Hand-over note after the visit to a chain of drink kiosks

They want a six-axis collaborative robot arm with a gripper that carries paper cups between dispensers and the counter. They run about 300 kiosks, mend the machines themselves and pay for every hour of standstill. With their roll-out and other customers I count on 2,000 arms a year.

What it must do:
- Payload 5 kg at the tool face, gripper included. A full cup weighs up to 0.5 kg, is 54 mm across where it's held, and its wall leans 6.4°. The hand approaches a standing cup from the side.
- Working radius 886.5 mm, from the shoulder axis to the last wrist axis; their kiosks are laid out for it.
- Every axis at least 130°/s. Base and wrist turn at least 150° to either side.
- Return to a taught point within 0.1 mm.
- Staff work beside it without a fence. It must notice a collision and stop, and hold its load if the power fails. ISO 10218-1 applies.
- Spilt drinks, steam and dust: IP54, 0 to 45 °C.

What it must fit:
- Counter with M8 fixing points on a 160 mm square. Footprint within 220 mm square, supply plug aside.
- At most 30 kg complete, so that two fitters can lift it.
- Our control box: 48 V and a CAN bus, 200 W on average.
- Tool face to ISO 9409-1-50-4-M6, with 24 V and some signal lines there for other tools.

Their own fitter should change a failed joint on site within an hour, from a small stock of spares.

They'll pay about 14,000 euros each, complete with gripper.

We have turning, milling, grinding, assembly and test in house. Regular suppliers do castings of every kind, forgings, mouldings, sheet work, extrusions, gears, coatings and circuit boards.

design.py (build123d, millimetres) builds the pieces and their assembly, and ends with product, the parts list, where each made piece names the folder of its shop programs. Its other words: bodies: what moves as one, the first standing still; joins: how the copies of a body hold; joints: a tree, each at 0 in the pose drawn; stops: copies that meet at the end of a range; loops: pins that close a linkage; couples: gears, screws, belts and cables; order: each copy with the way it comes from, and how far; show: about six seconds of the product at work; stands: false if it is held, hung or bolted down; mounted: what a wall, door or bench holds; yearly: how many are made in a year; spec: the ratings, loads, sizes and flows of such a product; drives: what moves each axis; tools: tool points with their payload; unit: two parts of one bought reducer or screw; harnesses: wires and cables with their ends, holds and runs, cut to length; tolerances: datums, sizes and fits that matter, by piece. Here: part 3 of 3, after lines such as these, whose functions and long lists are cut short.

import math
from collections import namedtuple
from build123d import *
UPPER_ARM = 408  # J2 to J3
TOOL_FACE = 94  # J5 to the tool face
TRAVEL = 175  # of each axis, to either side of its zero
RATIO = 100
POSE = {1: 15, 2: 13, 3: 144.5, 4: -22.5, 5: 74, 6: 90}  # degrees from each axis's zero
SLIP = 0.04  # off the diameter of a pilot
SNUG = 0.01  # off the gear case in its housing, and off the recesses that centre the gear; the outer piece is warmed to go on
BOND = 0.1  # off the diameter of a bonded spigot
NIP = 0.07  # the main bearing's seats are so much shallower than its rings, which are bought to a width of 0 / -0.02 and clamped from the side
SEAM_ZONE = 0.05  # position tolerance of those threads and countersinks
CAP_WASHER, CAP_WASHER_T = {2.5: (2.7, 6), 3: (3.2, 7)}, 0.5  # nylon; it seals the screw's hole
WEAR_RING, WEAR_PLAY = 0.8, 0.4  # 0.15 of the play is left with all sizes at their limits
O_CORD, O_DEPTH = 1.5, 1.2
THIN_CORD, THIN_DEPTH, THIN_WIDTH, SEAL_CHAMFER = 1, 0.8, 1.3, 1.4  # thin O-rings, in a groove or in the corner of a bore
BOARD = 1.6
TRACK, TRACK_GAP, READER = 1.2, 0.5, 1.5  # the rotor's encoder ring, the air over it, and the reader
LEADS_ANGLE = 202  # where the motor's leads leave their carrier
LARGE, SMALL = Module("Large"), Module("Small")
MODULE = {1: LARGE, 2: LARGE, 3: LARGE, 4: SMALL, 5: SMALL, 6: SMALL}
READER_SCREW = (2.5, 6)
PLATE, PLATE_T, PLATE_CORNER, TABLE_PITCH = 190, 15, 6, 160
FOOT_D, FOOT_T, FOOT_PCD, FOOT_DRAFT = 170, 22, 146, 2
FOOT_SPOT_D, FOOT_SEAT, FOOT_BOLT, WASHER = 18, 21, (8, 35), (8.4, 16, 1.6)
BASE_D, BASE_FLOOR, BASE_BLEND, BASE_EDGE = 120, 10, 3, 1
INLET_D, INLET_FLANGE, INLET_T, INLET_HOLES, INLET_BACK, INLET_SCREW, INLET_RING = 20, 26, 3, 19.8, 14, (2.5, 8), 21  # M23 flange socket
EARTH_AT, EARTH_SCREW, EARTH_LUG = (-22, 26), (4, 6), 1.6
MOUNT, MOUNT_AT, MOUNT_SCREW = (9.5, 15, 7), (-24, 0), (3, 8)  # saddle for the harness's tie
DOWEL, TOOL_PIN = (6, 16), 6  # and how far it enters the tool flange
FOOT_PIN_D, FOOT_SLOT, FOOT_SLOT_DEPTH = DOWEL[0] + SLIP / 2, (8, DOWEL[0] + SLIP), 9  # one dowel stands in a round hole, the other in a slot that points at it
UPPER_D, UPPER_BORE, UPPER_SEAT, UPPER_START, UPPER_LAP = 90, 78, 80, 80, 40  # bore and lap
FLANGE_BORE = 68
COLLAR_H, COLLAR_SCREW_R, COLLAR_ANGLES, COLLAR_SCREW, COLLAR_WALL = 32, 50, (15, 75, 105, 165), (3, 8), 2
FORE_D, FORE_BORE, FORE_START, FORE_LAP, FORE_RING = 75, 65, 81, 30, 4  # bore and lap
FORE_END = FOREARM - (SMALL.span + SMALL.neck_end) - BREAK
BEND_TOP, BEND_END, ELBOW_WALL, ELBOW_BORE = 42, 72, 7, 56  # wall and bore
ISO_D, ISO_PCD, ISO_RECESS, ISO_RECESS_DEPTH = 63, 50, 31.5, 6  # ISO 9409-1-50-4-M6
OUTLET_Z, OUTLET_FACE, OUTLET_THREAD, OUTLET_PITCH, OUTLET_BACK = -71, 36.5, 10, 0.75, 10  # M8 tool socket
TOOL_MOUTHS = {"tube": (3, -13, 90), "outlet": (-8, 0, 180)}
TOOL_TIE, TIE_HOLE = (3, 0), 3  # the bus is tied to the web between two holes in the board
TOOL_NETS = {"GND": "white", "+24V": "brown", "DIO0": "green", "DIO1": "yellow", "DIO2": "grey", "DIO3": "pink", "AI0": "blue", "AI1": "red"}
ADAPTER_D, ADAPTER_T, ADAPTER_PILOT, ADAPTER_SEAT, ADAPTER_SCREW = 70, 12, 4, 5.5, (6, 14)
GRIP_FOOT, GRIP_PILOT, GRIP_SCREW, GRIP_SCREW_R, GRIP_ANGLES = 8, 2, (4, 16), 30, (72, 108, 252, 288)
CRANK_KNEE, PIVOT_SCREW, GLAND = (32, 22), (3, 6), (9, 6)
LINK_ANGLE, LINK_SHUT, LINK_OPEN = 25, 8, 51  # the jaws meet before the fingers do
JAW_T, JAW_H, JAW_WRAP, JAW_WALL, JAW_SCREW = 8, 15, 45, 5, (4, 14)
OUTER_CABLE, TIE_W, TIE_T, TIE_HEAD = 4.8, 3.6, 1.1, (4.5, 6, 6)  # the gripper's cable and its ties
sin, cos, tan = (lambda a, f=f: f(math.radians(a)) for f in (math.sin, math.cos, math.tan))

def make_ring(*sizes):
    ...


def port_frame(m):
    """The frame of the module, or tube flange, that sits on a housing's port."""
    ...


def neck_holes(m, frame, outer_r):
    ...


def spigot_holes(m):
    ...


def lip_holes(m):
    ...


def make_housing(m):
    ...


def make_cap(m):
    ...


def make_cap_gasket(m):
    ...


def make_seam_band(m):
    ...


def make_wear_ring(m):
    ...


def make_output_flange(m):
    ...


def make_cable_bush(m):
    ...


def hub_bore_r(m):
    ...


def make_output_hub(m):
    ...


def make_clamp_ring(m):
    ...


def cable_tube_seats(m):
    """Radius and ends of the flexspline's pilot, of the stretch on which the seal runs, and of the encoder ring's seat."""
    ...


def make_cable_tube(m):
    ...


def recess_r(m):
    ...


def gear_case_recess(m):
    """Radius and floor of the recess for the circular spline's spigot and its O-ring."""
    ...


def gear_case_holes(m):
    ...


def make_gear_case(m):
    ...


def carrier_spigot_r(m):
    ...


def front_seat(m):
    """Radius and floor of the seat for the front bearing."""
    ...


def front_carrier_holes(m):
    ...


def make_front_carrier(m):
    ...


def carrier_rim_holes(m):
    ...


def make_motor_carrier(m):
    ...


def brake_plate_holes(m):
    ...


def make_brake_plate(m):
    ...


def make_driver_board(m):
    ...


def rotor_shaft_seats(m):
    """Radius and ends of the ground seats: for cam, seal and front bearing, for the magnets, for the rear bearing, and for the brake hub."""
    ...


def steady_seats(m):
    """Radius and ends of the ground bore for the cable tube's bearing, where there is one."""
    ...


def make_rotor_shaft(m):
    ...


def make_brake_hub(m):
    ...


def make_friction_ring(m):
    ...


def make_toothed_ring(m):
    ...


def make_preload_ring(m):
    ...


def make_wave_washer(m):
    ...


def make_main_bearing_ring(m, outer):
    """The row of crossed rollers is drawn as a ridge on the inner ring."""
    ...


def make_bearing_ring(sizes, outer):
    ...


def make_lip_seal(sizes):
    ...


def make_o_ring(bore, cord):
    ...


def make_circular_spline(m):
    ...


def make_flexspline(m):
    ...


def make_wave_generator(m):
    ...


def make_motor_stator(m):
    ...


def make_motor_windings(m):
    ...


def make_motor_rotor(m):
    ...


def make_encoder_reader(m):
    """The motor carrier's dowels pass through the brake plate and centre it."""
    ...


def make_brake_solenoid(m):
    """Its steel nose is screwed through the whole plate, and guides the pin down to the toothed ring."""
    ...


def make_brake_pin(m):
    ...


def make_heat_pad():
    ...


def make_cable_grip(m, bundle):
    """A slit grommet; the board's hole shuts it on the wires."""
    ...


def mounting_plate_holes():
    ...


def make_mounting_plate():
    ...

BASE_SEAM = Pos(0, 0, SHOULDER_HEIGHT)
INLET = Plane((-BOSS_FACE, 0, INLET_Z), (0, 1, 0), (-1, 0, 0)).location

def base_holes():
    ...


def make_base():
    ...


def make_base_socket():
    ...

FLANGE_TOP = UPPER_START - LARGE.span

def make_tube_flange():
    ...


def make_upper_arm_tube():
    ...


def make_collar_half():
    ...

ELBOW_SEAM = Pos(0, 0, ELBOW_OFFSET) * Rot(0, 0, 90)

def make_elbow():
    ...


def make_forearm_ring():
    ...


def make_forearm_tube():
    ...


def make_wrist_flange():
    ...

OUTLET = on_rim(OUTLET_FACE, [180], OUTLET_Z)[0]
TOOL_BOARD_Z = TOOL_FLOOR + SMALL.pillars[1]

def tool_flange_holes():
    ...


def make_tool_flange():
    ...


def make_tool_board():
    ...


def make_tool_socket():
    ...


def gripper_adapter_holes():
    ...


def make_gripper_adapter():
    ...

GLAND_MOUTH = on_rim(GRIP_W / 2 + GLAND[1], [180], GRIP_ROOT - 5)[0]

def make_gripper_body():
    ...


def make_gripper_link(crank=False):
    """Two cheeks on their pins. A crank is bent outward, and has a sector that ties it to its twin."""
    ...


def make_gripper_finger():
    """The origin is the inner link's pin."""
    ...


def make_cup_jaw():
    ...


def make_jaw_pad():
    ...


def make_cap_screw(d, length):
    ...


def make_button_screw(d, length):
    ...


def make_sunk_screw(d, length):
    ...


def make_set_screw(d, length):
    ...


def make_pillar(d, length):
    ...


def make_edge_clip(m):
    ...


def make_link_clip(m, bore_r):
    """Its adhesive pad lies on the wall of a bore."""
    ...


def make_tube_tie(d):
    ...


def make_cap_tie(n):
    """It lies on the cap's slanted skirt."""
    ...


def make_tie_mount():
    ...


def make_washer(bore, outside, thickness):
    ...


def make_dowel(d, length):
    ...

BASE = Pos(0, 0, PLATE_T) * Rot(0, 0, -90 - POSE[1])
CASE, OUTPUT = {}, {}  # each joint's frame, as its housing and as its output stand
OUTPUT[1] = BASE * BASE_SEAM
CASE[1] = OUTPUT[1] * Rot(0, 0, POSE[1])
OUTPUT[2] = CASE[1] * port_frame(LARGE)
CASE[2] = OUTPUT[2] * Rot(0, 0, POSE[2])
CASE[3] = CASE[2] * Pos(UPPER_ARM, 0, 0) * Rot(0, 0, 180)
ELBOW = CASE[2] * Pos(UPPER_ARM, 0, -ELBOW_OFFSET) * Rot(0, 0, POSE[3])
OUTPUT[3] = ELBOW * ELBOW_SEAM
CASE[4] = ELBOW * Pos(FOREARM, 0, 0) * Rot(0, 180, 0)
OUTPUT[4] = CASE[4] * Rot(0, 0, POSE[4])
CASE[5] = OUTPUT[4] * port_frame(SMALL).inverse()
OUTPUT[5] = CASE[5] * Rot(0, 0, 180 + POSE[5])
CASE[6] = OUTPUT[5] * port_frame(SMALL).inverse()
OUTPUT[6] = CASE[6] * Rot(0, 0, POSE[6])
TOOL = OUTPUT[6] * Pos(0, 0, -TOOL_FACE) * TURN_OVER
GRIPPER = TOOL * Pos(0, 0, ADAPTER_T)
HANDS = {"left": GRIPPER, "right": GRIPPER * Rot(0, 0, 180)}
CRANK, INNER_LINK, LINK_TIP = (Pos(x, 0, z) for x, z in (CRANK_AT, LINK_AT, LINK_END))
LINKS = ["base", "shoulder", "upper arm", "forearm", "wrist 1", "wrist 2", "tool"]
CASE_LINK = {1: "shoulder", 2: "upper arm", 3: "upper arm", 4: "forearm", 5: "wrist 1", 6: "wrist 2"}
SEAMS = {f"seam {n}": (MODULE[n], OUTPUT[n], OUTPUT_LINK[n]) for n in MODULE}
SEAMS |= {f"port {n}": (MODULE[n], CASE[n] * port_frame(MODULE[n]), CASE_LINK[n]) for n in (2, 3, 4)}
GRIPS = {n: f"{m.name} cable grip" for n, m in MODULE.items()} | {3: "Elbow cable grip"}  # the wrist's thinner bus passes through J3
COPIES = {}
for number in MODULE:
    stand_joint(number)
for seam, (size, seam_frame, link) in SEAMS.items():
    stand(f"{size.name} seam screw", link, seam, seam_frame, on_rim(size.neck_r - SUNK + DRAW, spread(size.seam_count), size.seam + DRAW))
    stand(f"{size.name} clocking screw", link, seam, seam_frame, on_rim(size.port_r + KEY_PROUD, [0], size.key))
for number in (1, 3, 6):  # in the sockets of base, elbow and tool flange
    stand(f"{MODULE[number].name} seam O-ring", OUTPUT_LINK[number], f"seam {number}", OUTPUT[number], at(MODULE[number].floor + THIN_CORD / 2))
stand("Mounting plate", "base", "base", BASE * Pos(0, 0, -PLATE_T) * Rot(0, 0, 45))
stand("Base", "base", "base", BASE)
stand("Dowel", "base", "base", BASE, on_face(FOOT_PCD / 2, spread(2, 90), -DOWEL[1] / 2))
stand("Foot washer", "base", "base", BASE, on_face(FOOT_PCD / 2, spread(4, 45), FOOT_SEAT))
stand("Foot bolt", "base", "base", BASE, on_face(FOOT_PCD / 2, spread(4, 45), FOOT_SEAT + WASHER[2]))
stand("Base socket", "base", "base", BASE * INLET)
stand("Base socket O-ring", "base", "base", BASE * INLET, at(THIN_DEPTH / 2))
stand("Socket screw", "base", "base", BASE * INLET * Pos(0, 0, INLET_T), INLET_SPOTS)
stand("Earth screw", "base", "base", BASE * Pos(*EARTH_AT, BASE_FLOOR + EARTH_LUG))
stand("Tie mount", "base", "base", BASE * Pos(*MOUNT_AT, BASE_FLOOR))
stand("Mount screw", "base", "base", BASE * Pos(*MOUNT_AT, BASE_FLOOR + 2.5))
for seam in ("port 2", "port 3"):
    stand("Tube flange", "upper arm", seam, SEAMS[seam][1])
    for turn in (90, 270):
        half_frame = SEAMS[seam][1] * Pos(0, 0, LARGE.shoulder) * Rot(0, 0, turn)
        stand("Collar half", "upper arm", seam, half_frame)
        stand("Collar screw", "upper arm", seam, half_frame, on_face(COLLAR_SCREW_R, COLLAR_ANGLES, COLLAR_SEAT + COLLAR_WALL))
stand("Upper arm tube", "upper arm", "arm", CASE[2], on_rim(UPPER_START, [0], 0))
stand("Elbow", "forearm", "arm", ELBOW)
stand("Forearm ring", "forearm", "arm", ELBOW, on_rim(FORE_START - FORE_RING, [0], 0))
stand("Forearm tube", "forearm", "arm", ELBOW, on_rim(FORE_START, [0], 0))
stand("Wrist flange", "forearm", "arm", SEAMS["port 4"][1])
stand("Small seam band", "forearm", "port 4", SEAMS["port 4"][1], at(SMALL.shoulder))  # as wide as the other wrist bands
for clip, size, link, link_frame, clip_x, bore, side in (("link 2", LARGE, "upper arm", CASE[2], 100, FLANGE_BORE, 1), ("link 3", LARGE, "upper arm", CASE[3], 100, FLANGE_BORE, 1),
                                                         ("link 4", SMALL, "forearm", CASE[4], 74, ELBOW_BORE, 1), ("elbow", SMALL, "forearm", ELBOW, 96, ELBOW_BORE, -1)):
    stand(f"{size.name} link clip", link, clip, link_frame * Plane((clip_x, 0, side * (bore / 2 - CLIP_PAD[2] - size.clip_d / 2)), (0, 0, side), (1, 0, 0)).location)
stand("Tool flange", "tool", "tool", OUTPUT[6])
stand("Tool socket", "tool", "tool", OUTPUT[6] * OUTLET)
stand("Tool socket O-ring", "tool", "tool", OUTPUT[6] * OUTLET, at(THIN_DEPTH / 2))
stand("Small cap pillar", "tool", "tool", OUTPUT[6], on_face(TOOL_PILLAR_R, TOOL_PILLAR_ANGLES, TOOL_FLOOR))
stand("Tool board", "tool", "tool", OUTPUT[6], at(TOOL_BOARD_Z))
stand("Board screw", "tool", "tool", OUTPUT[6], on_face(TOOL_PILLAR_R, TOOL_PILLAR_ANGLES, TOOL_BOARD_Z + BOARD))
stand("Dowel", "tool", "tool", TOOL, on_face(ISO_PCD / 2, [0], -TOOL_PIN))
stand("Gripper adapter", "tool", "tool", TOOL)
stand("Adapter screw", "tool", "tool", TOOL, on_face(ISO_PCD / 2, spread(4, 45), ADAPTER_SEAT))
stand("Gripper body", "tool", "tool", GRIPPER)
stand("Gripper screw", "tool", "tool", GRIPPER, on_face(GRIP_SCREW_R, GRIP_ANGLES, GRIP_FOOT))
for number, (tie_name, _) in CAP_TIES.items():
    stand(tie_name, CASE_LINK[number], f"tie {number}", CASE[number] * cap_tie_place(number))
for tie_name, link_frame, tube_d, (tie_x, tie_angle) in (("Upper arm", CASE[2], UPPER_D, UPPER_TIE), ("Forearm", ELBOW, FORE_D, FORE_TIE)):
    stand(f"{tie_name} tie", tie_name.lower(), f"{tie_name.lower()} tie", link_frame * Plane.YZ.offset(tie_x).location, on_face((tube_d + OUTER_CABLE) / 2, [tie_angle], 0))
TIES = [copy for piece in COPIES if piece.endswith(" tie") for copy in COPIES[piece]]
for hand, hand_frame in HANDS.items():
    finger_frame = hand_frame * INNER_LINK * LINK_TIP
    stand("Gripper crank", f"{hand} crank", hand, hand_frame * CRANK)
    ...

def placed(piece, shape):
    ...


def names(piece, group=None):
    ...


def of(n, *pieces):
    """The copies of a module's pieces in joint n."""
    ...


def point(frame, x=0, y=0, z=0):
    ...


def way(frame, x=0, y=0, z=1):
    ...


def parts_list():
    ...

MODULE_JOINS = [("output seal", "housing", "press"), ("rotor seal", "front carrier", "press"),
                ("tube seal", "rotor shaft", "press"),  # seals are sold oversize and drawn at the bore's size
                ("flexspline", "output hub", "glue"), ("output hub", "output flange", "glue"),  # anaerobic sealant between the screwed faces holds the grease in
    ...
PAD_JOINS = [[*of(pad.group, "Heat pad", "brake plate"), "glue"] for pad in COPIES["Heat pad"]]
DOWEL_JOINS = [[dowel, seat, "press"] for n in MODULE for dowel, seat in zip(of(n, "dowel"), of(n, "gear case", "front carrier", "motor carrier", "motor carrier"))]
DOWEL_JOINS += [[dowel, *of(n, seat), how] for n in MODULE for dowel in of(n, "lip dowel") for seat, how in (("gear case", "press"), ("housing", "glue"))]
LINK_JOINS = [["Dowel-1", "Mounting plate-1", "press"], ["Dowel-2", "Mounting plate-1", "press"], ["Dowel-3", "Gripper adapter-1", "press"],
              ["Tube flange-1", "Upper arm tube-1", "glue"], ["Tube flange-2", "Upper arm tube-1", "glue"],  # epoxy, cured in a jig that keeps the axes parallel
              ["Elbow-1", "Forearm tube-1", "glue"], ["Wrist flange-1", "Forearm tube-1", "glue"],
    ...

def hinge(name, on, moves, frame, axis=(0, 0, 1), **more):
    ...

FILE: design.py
def joints():
    """The axes have no hard stops. The controller keeps each to its range, and refuses the poses within them where links would meet each other or the table."""
    listed = []
    for n, m in MODULE.items():
        listed += [hinge(f"J{n}", LINKS[n - 1], LINKS[n], CASE[n], range=[-TRAVEL - POSE[n], TRAVEL - POSE[n]]),
                   hinge(f"rotor {n}", CASE_LINK[n], f"rotor {n}", CASE[n]),
                   hinge(f"slip {n}", f"rotor {n}", f"toothed ring {n}", CASE[n] * Pos(0, 0, m.star0), holds_by=[of(n, "friction ring")[0], *of(n, "toothed ring")]),
                   {"name": f"brake {n}", "type": "slide", "on": CASE_LINK[n], "moves": f"brake pin {n}", "at": point(CASE[n], -m.pin_r, 0, m.plate1),
                    "axis": way(CASE[n], z=-1), "range": [0, m.stroke], "holds_by": of(n, "brake pin", "brake solenoid")}]
    for hand, frame in HANDS.items():
        travel = {"range": [LINK_SHUT - LINK_ANGLE, LINK_OPEN - LINK_ANGLE]} if hand == "left" else {}
        listed += [hinge("grip" if hand == "left" else "right crank", "tool", f"{hand} crank", frame * CRANK, (0, 1, 0), **travel),
                   hinge(f"{hand} link", "tool", f"{hand} link", frame * INNER_LINK, (0, 1, 0)),
                   hinge(f"{hand} finger", f"{hand} crank", f"{hand} finger", frame * CRANK * LINK_TIP, (0, 1, 0))]
    return listed


def drives():
    # Large: the motor gives 2.4 x 100 x 0.7 = 168 N m, of which the gear bears 137. Small: 0.42 x 100 x 0.6 = 25, less 3 for the seals. The driver limits the peak.
    rating = {LARGE: {"rated": 137, "peak": 207, "speed": 150}, SMALL: {"rated": 22, "peak": 34, "speed": 180}}
    return [*[{"joint": f"J{n}", "by": of(n, "motor stator", "motor rotor"), **rating[m], "brake": True} for n, m in MODULE.items()],
            {"joint": "grip", "by": ["Gripper body-1", "Gripper crank-1"], "rated": 8, "peak": 8, "speed": 80, "brake": True}]  # capped at half, to spare hands


# ================================================================ tolerances
def on_skin(r, z, frame=Location()):
    """A point on a turned face, clear of its holes."""
    return point(frame * Rot(0, 0, 20), r, 0, z)


def close_fit(r, z, band, frame=Location(), **more):
    """A round face that is held closer than the rest, to a band on its drawn size."""
    return {"at": on_skin(r, z, frame), "size": band, "ra": 0.8, **more}


def close_face(r, z, within, frame=Location()):
    return {"at": on_skin(r, z, frame), "place": within}


def pin_holes(holes, depth=2):
    return [{"at": point(place, z=-depth), "size": "H7", "position": 0.03} for place in holes.places]


def true_holes(zone, *sets):
    """Screw holes that keep their places within a zone of this diameter."""
    return [{"at": point(place, z=-0.7 * h.depth), "d": h.d, "position": zone} for h in sets for place in h.places]


def drawing(*features, seat=None):
    """With a seat, that face is datum A and the first feature is datum B."""
    return {"general": "ISO 2768-mK", "features": list(features), **({"datums": [on_skin(*seat), features[0]["at"]]} if seat else {})}


# The jigs for a seam's holes locate on the socket's floor and on the flange's end, so that the screws always draw the flange down and never lift it.
def seam_floor(m, frame=Location()):
    return m.socket_r - 2.5, m.floor, frame


def seam_spigot(m):
    return [close_fit(m.socket_r - SLIP / 2, m.floor + 2, "h6"), *true_holes(SEAM_ZONE, *spigot_holes(m))]


def seam_socket(m, frame):
    return [close_fit(m.socket_r, m.floor + 1, "H7", frame), close_face(m.neck_r - 1, m.neck_end, 0.05, frame), *true_holes(SEAM_ZONE, *neck_holes(m, frame, m.port_r))]


def module_drawings(m):
    inner_r, outer_r, stack_r, shoulder = m.main_bearing[0] / 2, m.main_bearing[1] / 2, m.bore_r - SNUG / 2, m.main1 - NIP
    carrier_r, floor_r = (m.rear_bearing[1] + SLIP / 2) / 2, seam_floor(m)[0]
    (pilot_r, collar, _), (run_r, _, _), (tip_r, _, _) = cable_tube_seats(m)
    (front_r, _, _), (magnet_r, _, _), (rear_r, _, _), _ = rotor_shaft_seats(m)
    _, lip_dowels, _, case_dowel = gear_case_holes(m)
    # These fits are cut in one chucking with the piece's register, and run true to it.
    true_fit = lambda *fit: close_fit(*fit, position=0.01)
    ground_fit = lambda *fit: close_fit(*fit, position=0.015, ra=0.4)
    drawings = {
        "housing": drawing(close_fit(m.bore_r, m.main1, "H6"), close_fit(m.main_seal[1] / 2, m.lip + 2, "H8"), close_face(m.neck_r - 1, m.lip, 0.05),
                           *pin_holes(lip_holes(m)[1]), *seam_socket(m, port_frame(m)), close_face(floor_r, m.floor, 0.02, port_frame(m)), seat=(outer_r, m.main0)),
        "wear ring": drawing(close_face(m.neck_r - 1, m.neck_end + WEAR_RING, 0.05)),
        "output flange": drawing(close_fit(inner_r - SLIP / 2, m.main0 + 2, "js6"), close_face(inner_r + 2, m.main0, 0.02), close_fit(m.main_seal[0] / 2, m.lip + 2, "h9"),
                                 close_fit(m.tube_r, m.heads + 3, "H9"), *seam_spigot(m), close_face(floor_r, m.floor, 0.02), seat=(m.out_r, m.hub0)),
        "output hub": drawing(close_fit(inner_r, m.hub0 + 2, "h6"), true_fit(hub_bore_r(m), m.main1, "H6"), close_face(inner_r + 2, shoulder, 0.02),
                              close_face(m.out_r, m.flex0, 0.05), seat=(m.out_r, m.hub0)),
        "cable tube": drawing(close_fit(pilot_r, m.flex0, "js5"), ground_fit(run_r, m.steady0, "js6"), ground_fit(tip_r, m.tracks - 1, "h6"),
                              seat=(m.collar_r - 0.4, collar)),
        "gear case": drawing(close_fit(outer_r, m.main0 + 2, "JS6"), true_fit(recess_r(m), m.case1 - 1, "JS6"), true_fit(stack_r, m.main1, "js6"),
                             close_face(outer_r - 1.5, shoulder, 0.02), close_face(stack_r - 1, m.case1, 0.03), close_face(m.pilot_r - 1, gear_case_recess(m)[1], 0.03),
                             *pin_holes(lip_dowels), *pin_holes(case_dowel), seat=(m.lip_r, m.main0)),
        "front carrier": drawing(close_fit(recess_r(m), m.carrier0 + 1, "JS6"), true_fit(front_seat(m)[0], m.front0 + 2, "JS6"),
                                 close_fit(carrier_spigot_r(m), m.flange0 + 1, "js6", position=0.025), close_fit(m.rotor_seal[1] / 2, m.spline1 + 3, "H8"),
                                 close_face(front_seat(m)[0] - 0.5, m.front0, 0.05), close_face(stack_r - 1, m.flange0, 0.05), close_face(m.pilot_r - 1, m.spline1 + O_DEPTH, 0.05),
                                 *pin_holes(front_carrier_holes(m)[1]), seat=(stack_r - 1, m.carrier0)),
        "motor carrier": drawing(close_fit(m.stator_r + SLIP / 2, m.stack0, "H6"), true_fit(carrier_r, m.rear0 + 2, [-0.02, 0]),
                                 close_face(m.plate_r, m.plate0, 0.05, Rot(0, 0, -40)), *pin_holes(carrier_rim_holes(m)[1]), seat=(m.cup_r, m.flange0)),
        "rotor shaft": drawing(close_fit(front_r, m.front0 + 2, "js5", ra=0.4), ground_fit(rear_r, m.rear0 + 2, "js5"), close_fit(magnet_r, m.stack0, "h7"),
                               close_fit(m.stub_r, m.brake0, "js6"), *[ground_fit(r, low + 2, "JS5") for r, low, _ in steady_seats(m)],
                               close_fit(m.tube_seal[1] / 2, m.seal1 - 1, "H9"), close_face(rear_r + 0.5, m.rear0, 0.05), seat=(front_r + 0.5, m.front1)),
        "brake hub": drawing(close_fit(m.stub_r - m.shrink / 2, m.brake0, "H6"), close_fit(m.sleeve_r, m.star1, "h9"),
                             close_fit(m.track_r[0] - SLIP / 2, m.tracks - 1, "h7"), close_face(m.lining_r - 1, m.brake1, 0.05), seat=(m.sleeve_flat, m.rear1)),
        "brake plate": drawing(*pin_holes(brake_plate_holes(m)[-1]))}
    return {f"{m.name} {piece}": entry for piece, entry in drawings.items()}


def tolerances():
    bonded = lambda seat, length: drawing(*[close_fit(seat / 2, z, "H8", ra=3.2) for z in (10, length - 10)])
    nose = lambda seat, z, frame=Location(): close_fit((seat - BOND) / 2, z, "h8", frame, ra=3.2)
    (_, plate_bolts, plate_pins), (_, foot_bolts, foot_pins, *_) = mounting_plate_holes(), base_holes()
    flanks = [{"at": [side * FOOT_SLOT[1] / 2, -FOOT_PCD / 2, FOOT_SLOT_DEPTH / 2], "place": 0.012} for side in (1, -1)]
    return {**module_drawings(LARGE), **module_drawings(SMALL),
            "Mounting plate": drawing(*pin_holes(plate_pins), *true_holes(0.3, plate_bolts), seat=(BASE_D / 2, PLATE_T)),
            "Base": drawing(*seam_socket(LARGE, BASE_SEAM), *pin_holes(foot_pins, FOOT_SLOT_DEPTH + 2), *flanks, *true_holes(0.3, foot_bolts),
                            seat=seam_floor(LARGE, BASE_SEAM)),
            "Tube flange": drawing(*seam_spigot(LARGE), nose(UPPER_SEAT, FLANGE_TOP + 10), seat=seam_floor(LARGE)),
            "Elbow": drawing(*seam_socket(LARGE, ELBOW_SEAM), nose(2 * SMALL.socket_r, FORE_START + 10, Rot(0, 90, 0)), seat=seam_floor(LARGE, ELBOW_SEAM)),
            "Wrist flange": drawing(*seam_spigot(SMALL), nose(2 * SMALL.socket_r, SMALL.neck_end + 10), seat=seam_floor(SMALL)),
            "Upper arm tube": bonded(UPPER_SEAT, UPPER_ARM - 2 * UPPER_START), "Forearm tube": bonded(2 * SMALL.socket_r, FORE_END - FORE_START),
            "Tool flange": drawing(*seam_socket(SMALL, Location()), close_fit(ISO_RECESS / 2, 2 - TOOL_FACE, "H7"), *pin_holes(tool_flange_holes()[1]), seat=seam_floor(SMALL)),
            "Gripper adapter": drawing(close_fit(ISO_RECESS / 2 - SLIP, -2, "h7"), close_fit(ISO_RECESS / 2, ADAPTER_T - 1.5, "H7"), *pin_holes(gripper_adapter_holes()[2]))}


# ================================================================ order of assembly
def put(copies, frame, travel):
    """A step along the frame's z; a negative travel comes from below."""
    return {"put": copies, "from": way(frame, z=math.copysign(1, travel)), "travel": abs(travel)}


def one_by_one(piece, group, travel):
    return [put([copy.name], copy.place, travel) for copy in COPIES[piece] if copy.group == group]

def joint_order(n):
    m, frame = MODULE[n], CASE[n]
    far = m.out + m.top
    first = lambda *pieces: {"put": of(n, *pieces)}
    above = lambda *pieces: put(of(n, *pieces), frame, far)
    below = lambda *pieces: put(of(n, *pieces), frame, -far)
    group = lambda name, *steps: {"group": f"{name} {n}", "steps": list(steps)}
    fit = lambda name, travel: put([f"@{name} {n}"], frame, travel)
    lower_ring, upper_ring = of(n, "O-ring")
    case_dowel, carrier_dowel, *rim_dowels = of(n, "dowel")
    upper_lining, lower_lining = of(n, "friction ring")
    clutch = [*of(n, "wave washer"), upper_lining, *of(n, "toothed ring"), lower_lining, *of(n, "preload ring")]
    steady = [above("tube bearing inner ring", "tube bearing outer ring")] if m.tube_bearing else []
    return [
        group("rotor", first("rotor shaft"), below("motor rotor"), below("front bearing inner ring", "front bearing outer ring"),
              above("rear bearing inner ring", "rear bearing outer ring")),
        group("brake", first("brake hub"), *[put([copy], frame, -far) for copy in clutch]),
        group("shield", first("front carrier"), put([carrier_dowel], frame, far), put([upper_ring], frame, -far)),
        group("motor", first("motor carrier"), put(rim_dowels, frame, far), below("motor stator", "motor windings"), fit("rotor", -far), fit("shield", -far),
              below("rotor seal"), below("wave generator"), below("cam screw"), fit("brake", far)),
        group("bearing", first("gear case"), put([case_dowel], frame, far), below("lip dowel"), below("main bearing outer ring", "main bearing inner ring"),
              above("output hub"), below("cable tube"), above("flexspline"), above("clamp ring"), put([lower_ring], frame, far)),
        group("output", first("output flange"), above("cable bush")),
        group("plate", first("brake plate"), {"put": of(n, "edge clip"), "from": way(frame, 1, 0, 0), "travel": 10}),
        group("joint", first("housing"), above("case O-ring"), fit("bearing", far), below("lip screw"), below("output seal"), below("wear ring"), fit("output", -far),
              below("output screw"), above("circular spline"), fit("motor", far), above("spline screw"), above("tube seal"),
              *steady, fit("plate", far), above("plate screw"), above("rotor encoder ring", "output encoder ring"),
              above("brake solenoid", "brake pin"), above("encoder reader"), above("Board screw"), above("board pillar", "Heat pad"), above("driver board"),
              above("cap pillar"), put(of(n, "seam O-ring"), frame * port_frame(m), 30))]


def seam_order(seam):
    m, frame, _ = SEAMS[seam]
    steps = one_by_one(f"{m.name} clocking screw", seam, 20) + one_by_one(f"{m.name} seam screw", seam, 20)
    if names("Collar half", seam):
        from_aside = lambda piece, x, y: [{"put": [c.name], "path": [way(c.place, z=90), way(c.place, x, y, 0)]} for c in COPIES[piece] if c.group == seam]
        return [*steps, *from_aside("Collar half", 0, 70), *from_aside("Collar screw", 25, 0)]
    return [*steps, {"put": names(f"{m.name} seam band", seam) or of(int(seam[-1]), "seam band"), "in_place": "opened"}]  # stretched over the housing


def order():
    caps = [put(of(n, piece), CASE[n], 70) for n in MODULE for piece in ("cap gasket", "cap", "cap washer", "cap screw")]
    grips = [{"put": of(n, grip), "in_place": "opened"} for n, grip in GRIPS.items()]
    pads = [{"group": f"{hand} jaw", "steps": [{"put": names("Cup jaw", hand)}, {"put": names("Jaw pad", hand), "from": way(frame, -1, 0, 0), "travel": 20}]}
            for hand, frame in HANDS.items()]
    jaws = [step for hand, frame in HANDS.items() for step in (put([f"@{hand} jaw"], frame, 60), *one_by_one("Jaw screw", hand, 18),
                                                              *one_by_one("Pivot screw", hand, 10))]
    port = {n: SEAMS[f"port {n}"][1] for n in (2, 3, 4)}
    return [
        *[step for n in MODULE for step in joint_order(n)], *pads,
        {"group": "upper arm", "steps": [{"put": ["Upper arm tube-1"]}, *one_by_one("Tube flange", "port 2", -60), *one_by_one("Tube flange", "port 3", -60),
                                         *one_by_one("Large link clip", "link 2", -60), *one_by_one("Large link clip", "link 3", -60)]},
        {"group": "forearm", "steps": [{"put": ["Elbow-1"]}, *one_by_one("Small link clip", "elbow", 40), *one_by_one("Large seam O-ring", "seam 3", 30),
                                       *[put([name], port[4], -60) for name in ("Forearm ring-1", "Forearm tube-1", "Wrist flange-1")], *one_by_one("Small link clip", "link 4", -60)]},
        {"group": "tool flange", "steps": [{"put": ["Tool flange-1"]}, *one_by_one("Tool socket O-ring", "tool", 20), *one_by_one("Tool socket", "tool", 20),
                                           *[put(names(piece, "tool"), OUTPUT[6], 40) for piece in ("Small cap pillar", "Tool board", "Board screw")],
                                           *one_by_one("Small seam O-ring", "seam 6", 30)]},
        {"put": ["Mounting plate-1"]}, *[put(names(piece, "base"), BASE, 70) for piece in ("Dowel", "Base", "Foot washer", "Foot bolt", "Earth screw", "Tie mount", "Mount screw")],
        *[put(names(piece), BASE * INLET, 30) for piece in ("Base socket O-ring", "Base socket", "Socket screw")], *one_by_one("Large seam O-ring", "seam 1", 30),
        put(["@joint 1"], CASE[1], 40), *seam_order("seam 1"), put(["@joint 2"], CASE[2], 40), *seam_order("seam 2"),
        put(["@upper arm"], port[2], 40), *seam_order("port 2"), put(["@joint 3"], port[3], -40), *seam_order("port 3"),
        put(["@forearm"], CASE[3], -25), *seam_order("seam 3"), put(["@joint 4"], port[4], -30), *seam_order("port 4"),
        put(["@joint 5"], CASE[4], -30), *seam_order("seam 4"), put(["@joint 6"], CASE[5], -25), *seam_order("seam 5"),
        put(["@tool flange"], CASE[6], -30), *seam_order("seam 6"), *grips, *caps,
        *[put(names(piece, "tool"), TOOL, 30) for piece in ("Dowel", "Gripper adapter", "Adapter screw")],
        put([name for piece in ("Gripper body", "Gripper crank", "Gripper link", "Gripper finger") for name in names(piece)], TOOL, 30),
        put(names("Gripper screw"), TOOL, 110), *jaws, *[{"put": [tie.name], "in_place": "tied"} for tie in TIES]]


# ================================================================ wiring
# Rails
#   48 V: from the control box, with a slow 8 A fuse, through the base socket. 4 A on average, 20 A for under a second.
#     The stop button makes a category 1 stop: the box keeps this rail up, with its brake chopper on it, while the motors stop, and cuts it after 0.5 s.
#     The box raises the rail softly, to charge the drivers' 1 mF, and its chopper holds it under 54 V.
#   48 V to the wrist: from the elbow's driver board, with a slow 5 A fuse for the thinner wires and plugs; the controller keeps the wrist to 200 W.
#   12 V, 0.3 A: a converter on each driver board, for the gate drivers and the brake.
#   3.3 V, 0.2 A: a converter on each board, for controller, CAN, amplifiers and encoders.
#   24 V, 0.8 A: a converter on the tool board, for the tool socket.
# Loads
#   Motors: the bridge of the joint's own board, by "Motor n". Large 10.5 A rms rated and 16 A peak, small 3.9 and 6 A.
#     A thermistor at the bridge and a heat model of the winding limit how long these flow.
#   Brakes: a low-side switch of that board, by "Brake n". Without power the pin drops, also at full speed.
#   Encoders of rotor and output: that board's SPI port, by "Encoder n". Collisions are sensed from the phase currents.
#   Boards: 48 V and CAN from one to the next, by "Bus 1" to "Bus 7"; the tool board ends the CAN line.
#   Tool socket: supply, four protected digital lines and two analogue inputs of the tool board, by "Tool".
#   Gripper: 24 V and RS-485 from the control box, by its own cable along the outside.
WRIST_AMPS = 4.2
BUS_NETS = {"+48V": "red", "GND": "black", "CANH": "yellow", "CANL": "green"}
ENCODER_NETS = {"+3V3": "red", "GND": "black", "SCK": "yellow", "MISO": "green", "CS_ROTOR": "blue", "CS_OUTPUT": "white"}
# Free lengths of the leads, and of the bus across each joint
MOTOR_LEAD, BRAKE_LEAD, ENCODER_LEAD = {LARGE: 44, SMALL: 33}, {LARGE: 19, SMALL: 16}, {LARGE: 45, SMALL: 30}
PORT_LEAD, TUBE_LEAD, WRIST_LEAD, TOOL_LEAD = {LARGE: 28, SMALL: 29}, {LARGE: 23, SMALL: 25}, 29, 7
TWIST = {1: 184, 2: 213, 3: 298, 4: 146, 5: 146, 6: 123}
# The bus is held on both sides of each joint: by a grommet on the axis, and by the next clip or tie beyond the output.
HOLDS = {"mount": {"tie": "Tie mount-1", "at": point(BASE, *MOUNT_AT, BASE_FLOOR + MOUNT[2] + 3), "along": way(BASE, 1, 0, 0), "after": "Mount screw-1"},
         "tool": {"tie": "Tool board-1", "at": point(OUTPUT[6], *TOOL_TIE, TOOL_BOARD_Z + BOARD + 2.5), "along": way(OUTPUT[6], 0, 1, 0), "after": "Tool board-1"},
         **{f"grip {c.group}": {"by": c.name, "at": point(c.place, z=BOARD / 2), "along": way(c.place), "after": c.name}
            for piece in dict.fromkeys(GRIPS.values()) for c in COPIES[piece]},
         **{f"clip {c.group}": {"by": c.name, "at": point(c.place), "along": way(c.place)} for m in (LARGE, SMALL) for c in COPIES[f"{m.name} edge clip"]},
         **{c.group: {"by": c.name, "at": point(c.place), "along": way(c.place), "after": c.name} for m in (LARGE, SMALL) for c in COPIES[f"{m.name} link clip"]}}


def points(frame, *listed):
    return [point(frame, *p) for p in listed]


def plug(n, ref, **more):
    return {"board": of(n, "driver board")[0], "ref": ref, **more}


def wires(nets, size, amps):
    return [[net, f"a.{pin}", f"b.{pin}", f"{size} PTFE {colour}", amps] for pin, (net, colour) in enumerate(nets.items(), 1)]


def joint_leads(n):
    """Motor, brake and encoder come with their leads, which plug into the driver."""
    m, frame, pick = MODULE[n], CASE[n], lambda large, small: large if n < 4 else small
    edge, over = -m.board_flat - pick(3.5, 2.6), m.board1 + 2.5

    def leads(name, piece, r, angle, z, pitch, ref, length, via, listed):
        start = {"on": of(n, piece)[0], "by": "lead", "at": point(frame, *r, z), "out": way(frame, cos(angle), sin(angle), 0),
                 "row": way(frame, -sin(angle), cos(angle), 0), "pitch": pitch}
        return {"name": f"{name} {n}", "after": of(n, "cap pillar")[0], "ends": {"a": start, "b": plug(n, ref)},
                "runs": [["a", length, *points(frame, *via), "b"]], "wires": listed}

    polar = lambda r, angle, x=0: (x + r * cos(angle), r * sin(angle))
    motor_y, encoder_y, brake_x = m.mouths["motor"][1], m.mouths["encoder"][1], m.mouths["brake"][0]
    return [leads("Motor", "motor windings", polar(m.stator_r - m.stator_rim, LEADS_ANGLE), LEADS_ANGLE, m.stack1 + 0.65 * m.coil, pick(2.3, 1.5), "J3", MOTOR_LEAD[m],
                  [(edge, 0.85 * motor_y, m.brake0), (edge, 0.85 * motor_y, m.board0 - 2)],
                  wires({"MOTOR_U": "red", "MOTOR_V": "white", "MOTOR_W": "black"}, *pick(("AWG16", 10.5), ("AWG20", 3.9)))),
            leads("Brake", "brake solenoid", polar(m.solenoid_d / 2, 45, -m.pin_r), 45, m.plate1 + m.solenoid_h - 3, 1, "J4", BRAKE_LEAD[m],
                  [(brake_x - 4, pick(10, 9), over + 1)], wires({"+12V": "red", "BRAKE": "black"}, "AWG28", 0.13)),
            leads("Encoder", "encoder reader", polar(m.reader_r, 145), 145, m.reader1 - 0.7, 0.8, "J5", ENCODER_LEAD[m],
                  [(-m.board_flat + 2, encoder_y, m.reader1), (edge, encoder_y - 1, m.board0)], wires(ENCODER_NETS, "AWG30", 0.07))]


def through_tube(n):
    """From the output up the hollow shaft to the driver."""
    m = MODULE[n]
    return points(CASE[n], *[(0, 0, z) for z in (m.dish, m.hub0, m.spline0, m.stack1, m.plate0)])


def through_port(n):
    """From the clip on the brake plate out through the window."""
    m = MODULE[n]
    return points(CASE[n], (m.bore_r - 2, m.clip_y / 2, m.window[2] / 2), (m.port, 0, 0))


def bus(number, after, a, b, holds, via, size, amps):
    """Four flex wires, laid up as a quad, so that the CAN pair is twisted all the way."""
    return {"name": f"Bus {number}", "after": after, "ends": {"a": a, "b": b}, "holds": {name: {**HOLDS[name]} for name in holds}, "runs": [{"via": via, "cover": "twisted"}],
            "wires": wires(BUS_NETS, f"{size} flex", amps)[:2] + wires(BUS_NETS, "AWG22 flex", 0.05)[2:]}


def facing(frame, mouth):
    return way(frame, cos(mouth[2]), sin(mouth[2]), 0)


def bus_plug(n, side, **more):
    """The crimped contacts are threaded through a wrist's narrow tube, and then clicked into their housing; all other plugs pass whole."""
    return plug(n, {"tube": "J1", "port": "J2", "wrist": "J6"}[side], out=facing(CASE[n], MODULE[n].mouths[side]),
                fitted_in_place=MODULE[n] is SMALL and side == "tube", keyed="like bus sockets are wired alike", **more)


def base_harness():
    socket = BASE * INLET
    inlet = {"on": "Base socket-1", "by": "solder", "at": point(socket, z=-INLET_BACK), "out": way(socket, z=-1), "row": way(socket, 1, 0, 0), "pitch": 3, "after": "Base socket-1"}
    via = ["a", 48, "mount", TWIST[1], *through_tube(1), "grip 1", TUBE_LEAD[LARGE], "b"]
    harness = bus(1, "@joint 1", inlet, bus_plug(1, "tube"), ["mount", "grip 1"], via, "AWG16", 8)
    harness["ends"]["earth"] = {"on": "Earth screw-1", "by": "ring M4", "at": point(BASE, *EARTH_AT, BASE_FLOOR), "out": way(BASE, 1, 0, 0), "row": way(BASE), "after": "Earth screw-1"}
    harness["runs"].append(["mount", 66, point(BASE, 8, EARTH_AT[1] / 2, BASE_FLOOR + 6), "earth"])
    harness["wires"].append(["PE", "a.5", "earth.1", "AWG16 PTFE green-yellow"])
    return harness


def seam_harness(number, port, tube, size, amps):
    """From the port of one joint through the hollow shaft of the joint that sits on it, where it twists."""
    via = ["a", PORT_LEAD[MODULE[port]], f"clip {port}", TWIST[tube], *through_port(port), *through_tube(tube), f"grip {tube}", TUBE_LEAD[MODULE[tube]], "b"]
    return bus(number, f"@joint {number}", bus_plug(port, "port"), bus_plug(tube, "tube"), [f"clip {port}", f"grip {tube}"], via, size, amps)


def link_harnesses():
    """Each is laid while its link is open at both ends: the clips are shut on it outside, and then stuck in. Its ends are plugged as the joints come on."""
    via = ["a", PORT_LEAD[LARGE], "clip 2", 75, "link 2", 216, "link 3", 75, "clip 3", PORT_LEAD[LARGE], "b"]
    upper = bus(3, HOLDS["link 2"]["by"], bus_plug(2, "port", after="@upper arm"), bus_plug(3, "port", after="@joint 3"), ["clip 2", "link 2", "link 3", "clip 3"], via, "AWG16", 6)
    via = ["a", PORT_LEAD[SMALL], "clip 4", 59, "link 4", 212, "elbow", TWIST[3], point(ELBOW, 15, 0, 8), *through_tube(3), "grip 3", WRIST_LEAD, "b"]
    fore = bus(4, HOLDS["elbow"]["by"], bus_plug(4, "port", after="@joint 4"), bus_plug(3, "wrist", after="@forearm"), ["clip 4", "link 4", "elbow", "grip 3"], via, "AWG20", WRIST_AMPS)
    fore["wires"][0][0] = "+48V>+48V_WRIST"
    for harness, clip, end in ((upper, "clip 2", "a"), (upper, "clip 3", "b"), (fore, "clip 4", "a")):
        harness["holds"][clip]["after"] = harness["ends"][end]["after"]
    return [upper, fore]


def tool_harnesses():
    socket, board = OUTPUT[6] * OUTLET, {"board": "Tool board-1", "after": "Tool board-1"}
    outlet = {"on": "Tool socket-1", "by": "lead", "at": point(socket, z=-OUTLET_BACK), "out": way(socket, z=-1), "row": way(socket, 0, 1, 0), "pitch": 1}
    via = ["a", TOOL_LEAD, "tool", TWIST[6], *through_tube(6)[1:], "grip 6", TUBE_LEAD[SMALL], "b"]
    return [bus(7, "@tool flange", {**board, "ref": "J1", "out": facing(OUTPUT[6], TOOL_MOUTHS["tube"])}, bus_plug(6, "tube"), ["tool", "grip 6"], via, "AWG22", 0.5),
            {"name": "Tool", "after": "Tool board-1", "ends": {"a": outlet, "b": {**board, "ref": "J2", "fitted_in_place": True}}, "runs": [["a", 18, "b"]],
             "wires": wires(TOOL_NETS, "AWG26", 0.8)}]


def gripper_cable():
    """It runs outside, tied to the links, with a loop at each joint, and from the table's top on to the control box."""
    cores = [("+24V", "brown", 0.8), ("GND", "blue", 0.8), ("RS485_A", "black", 0.05), ("RS485_B", "white", 0.05)]
    lean = {"upper arm tie": -8, "tie 2": 55, "tie 4": 35}  # of the cable across its tie
    return {"name": "Gripper cable",
            "ends": {"gripper": {"on": "Gripper body-1", "by": "lead", "at": point(GRIPPER * GLAND_MOUTH), "out": way(GRIPPER * GLAND_MOUTH)},
                     "box": {"by": "open", "at": [70, 200, PLATE_T], "out": [0.6, -0.8, 0.25]}},
            "holds": {tie.group: {"by": tie.name, "at": point(tie.place), "along": way(tie.place, 0, sin(lean.get(tie.group, 0)), cos(lean.get(tie.group, 0)))} for tie in TIES},
            "runs": [["gripper", 452, [-290, -30, 80], [-200, -55, 45], [-170, -75, 70], "tie 5",
                      360, [-245, -80, 280], [-310, -55, 280], [-345, -35, 245], [-310, -35, 205], "tie 4",
                      285, [-245, 40, 260], [-200, 25, 370], "forearm tie",
                      630, [-175, -60, 520], [-195, -150, 560], [-160, -205, 577], [-85, -240, 565], [-20, -235, 520], "upper arm tie",
                      385, [70, -160, 390], [112, -155, 340], [100, -165, 285], [62, -195, 215], "tie 2",
                      425, [75, -145, 115], [105, -110, 100], [130, -60, 115], [135, -20, 160], [90, 10, 210], "tie 1",
                      485, [70, 40, 80], [135, 75, 22], "box"]],
            "cables": [{"kind": "4x0.25 grey robot cable", "d": OUTER_CABLE, "from": "gripper", "to": "box",
                        "cores": [[net, str(pin), str(pin), colour, amps] for pin, (net, colour, amps) in enumerate(cores, 1)]}]}


if __name__ == "__main__":
    assembly = Compound(children=[
        *placed("Mounting plate", make_mounting_plate()),  # Mounting plate
        *placed("Base", make_base()),  # Base
        *placed("Base socket", make_base_socket()),  # Base socket
        *placed("Tube flange", make_tube_flange()),  # Tube flange
        *placed("Upper arm tube", make_upper_arm_tube()),  # Upper arm tube
        *placed("Collar half", make_collar_half()),  # Collar half
        *placed("Elbow", make_elbow()),  # Elbow
        *placed("Forearm ring", make_forearm_ring()),  # Forearm ring
        *placed("Forearm tube", make_forearm_tube()),  # Forearm tube
        *placed("Wrist flange", make_wrist_flange()),  # Wrist flange
        *placed("Tool flange", make_tool_flange()),  # Tool flange
        *placed("Tool board", make_tool_board()),  # Tool board
        *placed("Tool socket", make_tool_socket()),  # Tool socket
        *placed("Gripper adapter", make_gripper_adapter()),  # Gripper adapter
        *placed("Gripper body", make_gripper_body()),  # Gripper body
        *placed("Gripper link", make_gripper_link()),  # Gripper link
        *placed("Gripper finger", make_gripper_finger()),  # Gripper finger
        *placed("Cup jaw", make_cup_jaw()),  # Cup jaw
        *placed("Jaw pad", make_jaw_pad()),  # Jaw pad
        *placed("Gripper crank", make_gripper_link(crank=True)),  # Gripper crank
        *placed("Large housing", make_housing(LARGE)),  # Large housing
        *placed("Large cap", make_cap(LARGE)),  # Large cap
        *placed("Large cap gasket", make_cap_gasket(LARGE)),  # Large cap gasket
        *placed("Large seam band", make_seam_band(LARGE)),  # Large seam band
        *placed("Large wear ring", make_wear_ring(LARGE)),  # Large wear ring
        *placed("Large output flange", make_output_flange(LARGE)),  # Large output flange
        *placed("Large cable bush", make_cable_bush(LARGE)),  # Large cable bush
        *placed("Large output hub", make_output_hub(LARGE)),  # Large output hub
        *placed("Large clamp ring", make_clamp_ring(LARGE)),  # Large clamp ring
        *placed("Large cable tube", make_cable_tube(LARGE)),  # Large cable tube
        *placed("Large gear case", make_gear_case(LARGE)),  # Large gear case
        *placed("Large front carrier", make_front_carrier(LARGE)),  # Large front carrier
        *placed("Large motor carrier", make_motor_carrier(LARGE)),  # Large motor carrier
        *placed("Large rotor shaft", make_rotor_shaft(LARGE)),  # Large rotor shaft
        *placed("Large brake hub", make_brake_hub(LARGE)),  # Large brake hub
        *placed("Large toothed ring", make_toothed_ring(LARGE)),  # Large toothed ring
        *placed("Large friction ring", make_friction_ring(LARGE)),  # Large friction ring
        *placed("Large preload ring", make_preload_ring(LARGE)),  # Large preload ring
        *placed("Large brake plate", make_brake_plate(LARGE)),  # Large brake plate
        *placed("Large driver board", make_driver_board(LARGE)),  # Large driver board
        *placed("Large circular spline", make_circular_spline(LARGE)),  # Large circular spline
        *placed("Large flexspline", make_flexspline(LARGE)),  # Large flexspline
        *placed("Large wave generator", make_wave_generator(LARGE)),  # Large wave generator
        *placed("Large motor stator", make_motor_stator(LARGE)),  # Large motor stator
        *placed("Large motor windings", make_motor_windings(LARGE)),  # Large motor windings
        *placed("Large motor rotor", make_motor_rotor(LARGE)),  # Large motor rotor
        *placed("Large main bearing outer ring", make_main_bearing_ring(LARGE, outer=True)),  # Large main bearing outer ring
        *placed("Large main bearing inner ring", make_main_bearing_ring(LARGE, outer=False)),  # Large main bearing inner ring
        *placed("Large front bearing outer ring", make_bearing_ring(LARGE.front_bearing, outer=True)),  # Large front bearing outer ring
        *placed("Large front bearing inner ring", make_bearing_ring(LARGE.front_bearing, outer=False)),  # Large front bearing inner ring
        *placed("Large rear bearing outer ring", make_bearing_ring(LARGE.rear_bearing, outer=True)),  # Large rear bearing outer ring
        *placed("Large rear bearing inner ring", make_bearing_ring(LARGE.rear_bearing, outer=False)),  # Large rear bearing inner ring
        *placed("Large output seal", make_lip_seal(LARGE.main_seal)),  # Large output seal
        *placed("Large rotor seal", make_lip_seal(LARGE.rotor_seal)),  # Large rotor seal
        *placed("Large O-ring", make_o_ring(LARGE.o_ring, O_CORD)),  # Large O-ring
        *placed("Large case O-ring", make_o_ring(LARGE.case_ring, THIN_CORD)),  # Large case O-ring
        *placed("Large seam O-ring", make_o_ring(LARGE.seam_ring, THIN_CORD)),  # Large seam O-ring
        *placed("Large encoder reader", make_encoder_reader(LARGE)),  # Large encoder reader
        *placed("Large rotor encoder ring", make_ring(*LARGE.track_r, LARGE.tracks - TRACK, LARGE.tracks)),  # Large rotor encoder ring
        *placed("Large output encoder ring", make_ring(LARGE.tube_tip_r, LARGE.out_track_r, LARGE.tracks - LARGE.out_track, LARGE.tracks)),  # Large output encoder ring
        *placed("Large tube seal", make_lip_seal(LARGE.tube_seal)),  # Large tube seal
        *placed("Large wave washer", make_wave_washer(LARGE)),  # Large wave washer
        *placed("Large brake solenoid", make_brake_solenoid(LARGE)),  # Large brake solenoid
        *placed("Large brake pin", make_brake_pin(LARGE)),  # Large brake pin
        *placed("Large edge clip", make_edge_clip(LARGE)),  # Large edge clip
        *placed("Large dowel", make_dowel(*LARGE.dowel)),  # Large dowel
        *placed("Large lip dowel", make_dowel(*LARGE.lip_dowel)),  # Large lip dowel
        *placed("Large board pillar", make_pillar(LARGE.pillar, LARGE.pillars[0])),  # Large board pillar
        *placed("Large cap pillar", make_pillar(LARGE.pillar, LARGE.pillars[1])),  # Large cap pillar
        *placed("Large plate screw", make_button_screw(*LARGE.plate_screw)),  # Large plate screw
        *placed("Large lip screw", make_cap_screw(*LARGE.lip_screw)),  # Large lip screw
        *placed("Large spline screw", make_cap_screw(*LARGE.spline_screw)),  # Large spline screw
        *placed("Large output screw", make_cap_screw(*LARGE.out_screw)),  # Large output screw
        *placed("Large cam screw", make_cap_screw(*LARGE.cam_screw)),  # Large cam screw
        *placed("Large cap washer", make_washer(*CAP_WASHER[LARGE.pillar], CAP_WASHER_T)),  # Large cap washer
        *placed("Large seam screw", make_sunk_screw(*LARGE.seam_screw)),  # Large seam screw
        *placed("Large clocking screw", make_set_screw(*LARGE.key_screw)),  # Large clocking screw
        *placed("Large cap screw", make_button_screw(*LARGE.cap_screw)),  # Large cap screw
        *placed("Small housing", make_housing(SMALL)),  # Small housing
        *placed("Small cap", make_cap(SMALL)),  # Small cap
        *placed("Small cap gasket", make_cap_gasket(SMALL)),  # Small cap gasket
        *placed("Small seam band", make_seam_band(SMALL)),  # Small seam band
        *placed("Small wear ring", make_wear_ring(SMALL)),  # Small wear ring
        *placed("Small output flange", make_output_flange(SMALL)),  # Small output flange
        *placed("Small cable bush", make_cable_bush(SMALL)),  # Small cable bush
        *placed("Small output hub", make_output_hub(SMALL)),  # Small output hub
        *placed("Small clamp ring", make_clamp_ring(SMALL)),  # Small clamp ring
        *placed("Small cable tube", make_cable_tube(SMALL)),  # Small cable tube
        *placed("Small gear case", make_gear_case(SMALL)),  # Small gear case
        *placed("Small front carrier", make_front_carrier(SMALL)),  # Small front carrier
        *placed("Small motor carrier", make_motor_carrier(SMALL)),  # Small motor carrier
        *placed("Small rotor shaft", make_rotor_shaft(SMALL)),  # Small rotor shaft
        *placed("Small brake hub", make_brake_hub(SMALL)),  # Small brake hub
        *placed("Small toothed ring", make_toothed_ring(SMALL)),  # Small toothed ring
        *placed("Small friction ring", make_friction_ring(SMALL)),  # Small friction ring
        *placed("Small preload ring", make_preload_ring(SMALL)),  # Small preload ring
        *placed("Small brake plate", make_brake_plate(SMALL)),  # Small brake plate
        *placed("Small driver board", make_driver_board(SMALL)),  # Small driver board
        *placed("Small circular spline", make_circular_spline(SMALL)),  # Small circular spline
        *placed("Small flexspline", make_flexspline(SMALL)),  # Small flexspline
        *placed("Small wave generator", make_wave_generator(SMALL)),  # Small wave generator
        *placed("Small motor stator", make_motor_stator(SMALL)),  # Small motor stator
        *placed("Small motor windings", make_motor_windings(SMALL)),  # Small motor windings
        *placed("Small motor rotor", make_motor_rotor(SMALL)),  # Small motor rotor
        *placed("Small main bearing outer ring", make_main_bearing_ring(SMALL, outer=True)),  # Small main bearing outer ring
        *placed("Small main bearing inner ring", make_main_bearing_ring(SMALL, outer=False)),  # Small main bearing inner ring
        *placed("Small front bearing outer ring", make_bearing_ring(SMALL.front_bearing, outer=True)),  # Small front bearing outer ring
        *placed("Small front bearing inner ring", make_bearing_ring(SMALL.front_bearing, outer=False)),  # Small front bearing inner ring
        *placed("Small rear bearing outer ring", make_bearing_ring(SMALL.rear_bearing, outer=True)),  # Small rear bearing outer ring
        *placed("Small rear bearing inner ring", make_bearing_ring(SMALL.rear_bearing, outer=False)),  # Small rear bearing inner ring
        *placed("Small output seal", make_lip_seal(SMALL.main_seal)),  # Small output seal
        *placed("Small rotor seal", make_lip_seal(SMALL.rotor_seal)),  # Small rotor seal
        *placed("Small O-ring", make_o_ring(SMALL.o_ring, O_CORD)),  # Small O-ring
        *placed("Small case O-ring", make_o_ring(SMALL.case_ring, THIN_CORD)),  # Small case O-ring
        *placed("Small seam O-ring", make_o_ring(SMALL.seam_ring, THIN_CORD)),  # Small seam O-ring
        *placed("Small encoder reader", make_encoder_reader(SMALL)),  # Small encoder reader
        *placed("Small rotor encoder ring", make_ring(*SMALL.track_r, SMALL.tracks - TRACK, SMALL.tracks)),  # Small rotor encoder ring
        *placed("Small output encoder ring", make_ring(SMALL.tube_tip_r, SMALL.out_track_r, SMALL.tracks - SMALL.out_track, SMALL.tracks)),  # Small output encoder ring
        *placed("Small tube bearing outer ring", make_bearing_ring(SMALL.tube_bearing, outer=True)),  # Small tube bearing outer ring
        *placed("Small tube bearing inner ring", make_bearing_ring(SMALL.tube_bearing, outer=False)),  # Small tube bearing inner ring
        *placed("Small tube seal", make_lip_seal(SMALL.tube_seal)),  # Small tube seal
        *placed("Small wave washer", make_wave_washer(SMALL)),  # Small wave washer
        *placed("Small brake solenoid", make_brake_solenoid(SMALL)),  # Small brake solenoid
        *placed("Small brake pin", make_brake_pin(SMALL)),  # Small brake pin
        *placed("Small edge clip", make_edge_clip(SMALL)),  # Small edge clip
        *placed("Small dowel", make_dowel(*SMALL.dowel)),  # Small dowel
        *placed("Small lip dowel", make_dowel(*SMALL.lip_dowel)),  # Small lip dowel
        *placed("Small board pillar", make_pillar(SMALL.pillar, SMALL.pillars[0])),  # Small board pillar
        *placed("Small cap pillar", make_pillar(SMALL.pillar, SMALL.pillars[1])),  # Small cap pillar
        *placed("Small plate screw", make_button_screw(*SMALL.plate_screw)),  # Small plate screw
        *placed("Small lip screw", make_cap_screw(*SMALL.lip_screw)),  # Small lip screw
        *placed("Small spline screw", make_cap_screw(*SMALL.spline_screw)),  # Small spline screw
        *placed("Small output screw", make_cap_screw(*SMALL.out_screw)),  # Small output screw
        *placed("Small cam screw", make_cap_screw(*SMALL.cam_screw)),  # Small cam screw
        *placed("Small cap washer", make_washer(*CAP_WASHER[SMALL.pillar], CAP_WASHER_T)),  # Small cap washer
        *placed("Small seam screw", make_sunk_screw(*SMALL.seam_screw)),  # Small seam screw
        *placed("Small clocking screw", make_set_screw(*SMALL.key_screw)),  # Small clocking screw
        *placed("Small cap screw", make_button_screw(*SMALL.cap_screw)),  # Small cap screw
        *placed("Heat pad", make_heat_pad()),  # Heat pad
        *placed("Large cable grip", make_cable_grip(LARGE, LARGE.clip_d)),  # Large cable grip
        *placed("Elbow cable grip", make_cable_grip(LARGE, SMALL.clip_d)),  # Elbow cable grip
        *placed("Small cable grip", make_cable_grip(SMALL, SMALL.clip_d)),  # Small cable grip
        *placed("Base socket O-ring", make_o_ring(INLET_RING, THIN_CORD)),  # Base socket O-ring
        *placed("Tool socket O-ring", make_o_ring(OUTLET_THREAD, THIN_CORD)),  # Tool socket O-ring
        *placed("Dowel", make_dowel(*DOWEL)),  # Dowel
        *placed("Foot washer", make_washer(*WASHER)),  # Foot washer
        *placed("Foot bolt", make_cap_screw(*FOOT_BOLT)),  # Foot bolt
        *placed("Socket screw", make_cap_screw(*INLET_SCREW)),  # Socket screw
        *placed("Earth screw", make_cap_screw(*EARTH_SCREW)),  # Earth screw
        *placed("Waist tie", make_cap_tie(1)),  # Waist tie
        *placed("Shoulder tie", make_cap_tie(2)),  # Shoulder tie
        *placed("Upper arm tie", make_tube_tie(UPPER_D)),  # Upper arm tie
        *placed("Forearm tie", make_tube_tie(FORE_D)),  # Forearm tie
        *placed("First wrist tie", make_cap_tie(4)),  # First wrist tie
        *placed("Second wrist tie", make_cap_tie(5)),  # Second wrist tie
        *placed("Large link clip", make_link_clip(LARGE, FLANGE_BORE / 2)),  # Large link clip
        *placed("Small link clip", make_link_clip(SMALL, ELBOW_BORE / 2)),  # Small link clip
        *placed("Tie mount", make_tie_mount()),  # Tie mount
        *placed("Mount screw", make_button_screw(*MOUNT_SCREW)),  # Mount screw
        *placed("Board screw", make_button_screw(*READER_SCREW)),  # Board screw
        *placed("Collar screw", make_cap_screw(*COLLAR_SCREW)),  # Collar screw
        *placed("Adapter screw", make_cap_screw(*ADAPTER_SCREW)),  # Adapter screw
        *placed("Gripper screw", make_cap_screw(*GRIP_SCREW)),  # Gripper screw
        *placed("Pivot screw", make_button_screw(*PIVOT_SCREW)),  # Pivot screw
        *placed("Jaw screw", make_cap_screw(*JAW_SCREW)),  # Jaw screw
    ])

product = {
    "name": "Six-axis collaborative robot arm, 5 kg payload, with two-finger gripper",
    "yearly": 2000,
    "pieces": parts_list(),
    "bodies": {body: [c.name for listed in COPIES.values() for c in listed if c.body == body]
               for body in dict.fromkeys([*LINKS, *[c.body for listed in COPIES.values() for c in listed]])},
    "joins": [*[[*of(n, a, b), how] for n in MODULE for a, b, how in MODULE_JOINS if of(n, a)], *PAD_JOINS, *DOWEL_JOINS, *LINK_JOINS],
    "joints": joints(),
    "stops": [{"joint": f"brake {n}", "at": end, "between": of(n, "brake pin", "brake solenoid")} for n, m in MODULE.items() for end in (0, m.stroke)],
    "loops": [{"between": [f"{hand} finger", f"{hand} link"], "at": point(frame * INNER_LINK * LINK_TIP), "axis": way(frame, 0, 1, 0)} for hand, frame in HANDS.items()],
    # J1 and J2 stand on their outputs and turn their housings, so their rotors run with the joint; the others run against it.
    "couples": [*[{"follows": f"rotor {n}", "drive": f"J{n}", "ratio": RATIO if n < 3 else -RATIO, "between": of(n, "wave generator", "flexspline"), "unit": True} for n in MODULE],
                {"follows": "right crank", "drive": "grip", "ratio": 1, "between": ["Gripper crank-2", "Gripper crank-1"], "unit": True}],
    "drives": drives(),
    "tools": [{"on": "Tool flange-1", "at": point(TOOL), "payload_kg": 5}],
    "harnesses": [*[harness for n in MODULE for harness in joint_leads(n)], base_harness(), seam_harness(2, 1, 2, "AWG16", 7), *link_harnesses(),
                  seam_harness(5, 5, 4, "AWG20", WRIST_AMPS), seam_harness(6, 6, 5, "AWG20", 3.5), *tool_harnesses(), gripper_cable()],
    "order": order(),
    "tolerances": tolerances(),
    "show": [{"move": {"grip": 24}, "seconds": 0.5}, {"move": {"grip": 0}, "seconds": 0.5},
             {"move": {"J2": -15, "J3": -45, "J4": -60}, "seconds": 1.2},
             {"move": {"J1": -180, "J2": 15, "J3": -60, "J4": -45, "J5": 50}, "seconds": 1.8},
             {"move": {"J6": -100}, "seconds": 0.8}, {"move": {"J6": 0}, "seconds": 0.8},
             {"move": {"J1": 0, "J2": 0, "J3": 0, "J4": 0, "J5": 0}, "seconds": 1.8}],
    "stands": False,
    "mounted": ["Mounting plate-1"],
    "spec": {"grams": 26800, "volts": 48, "watts": 200, "ip": 54, "celsius": [0, 45], "mates": [["Tool flange-1", "PCD 50"]]},
}
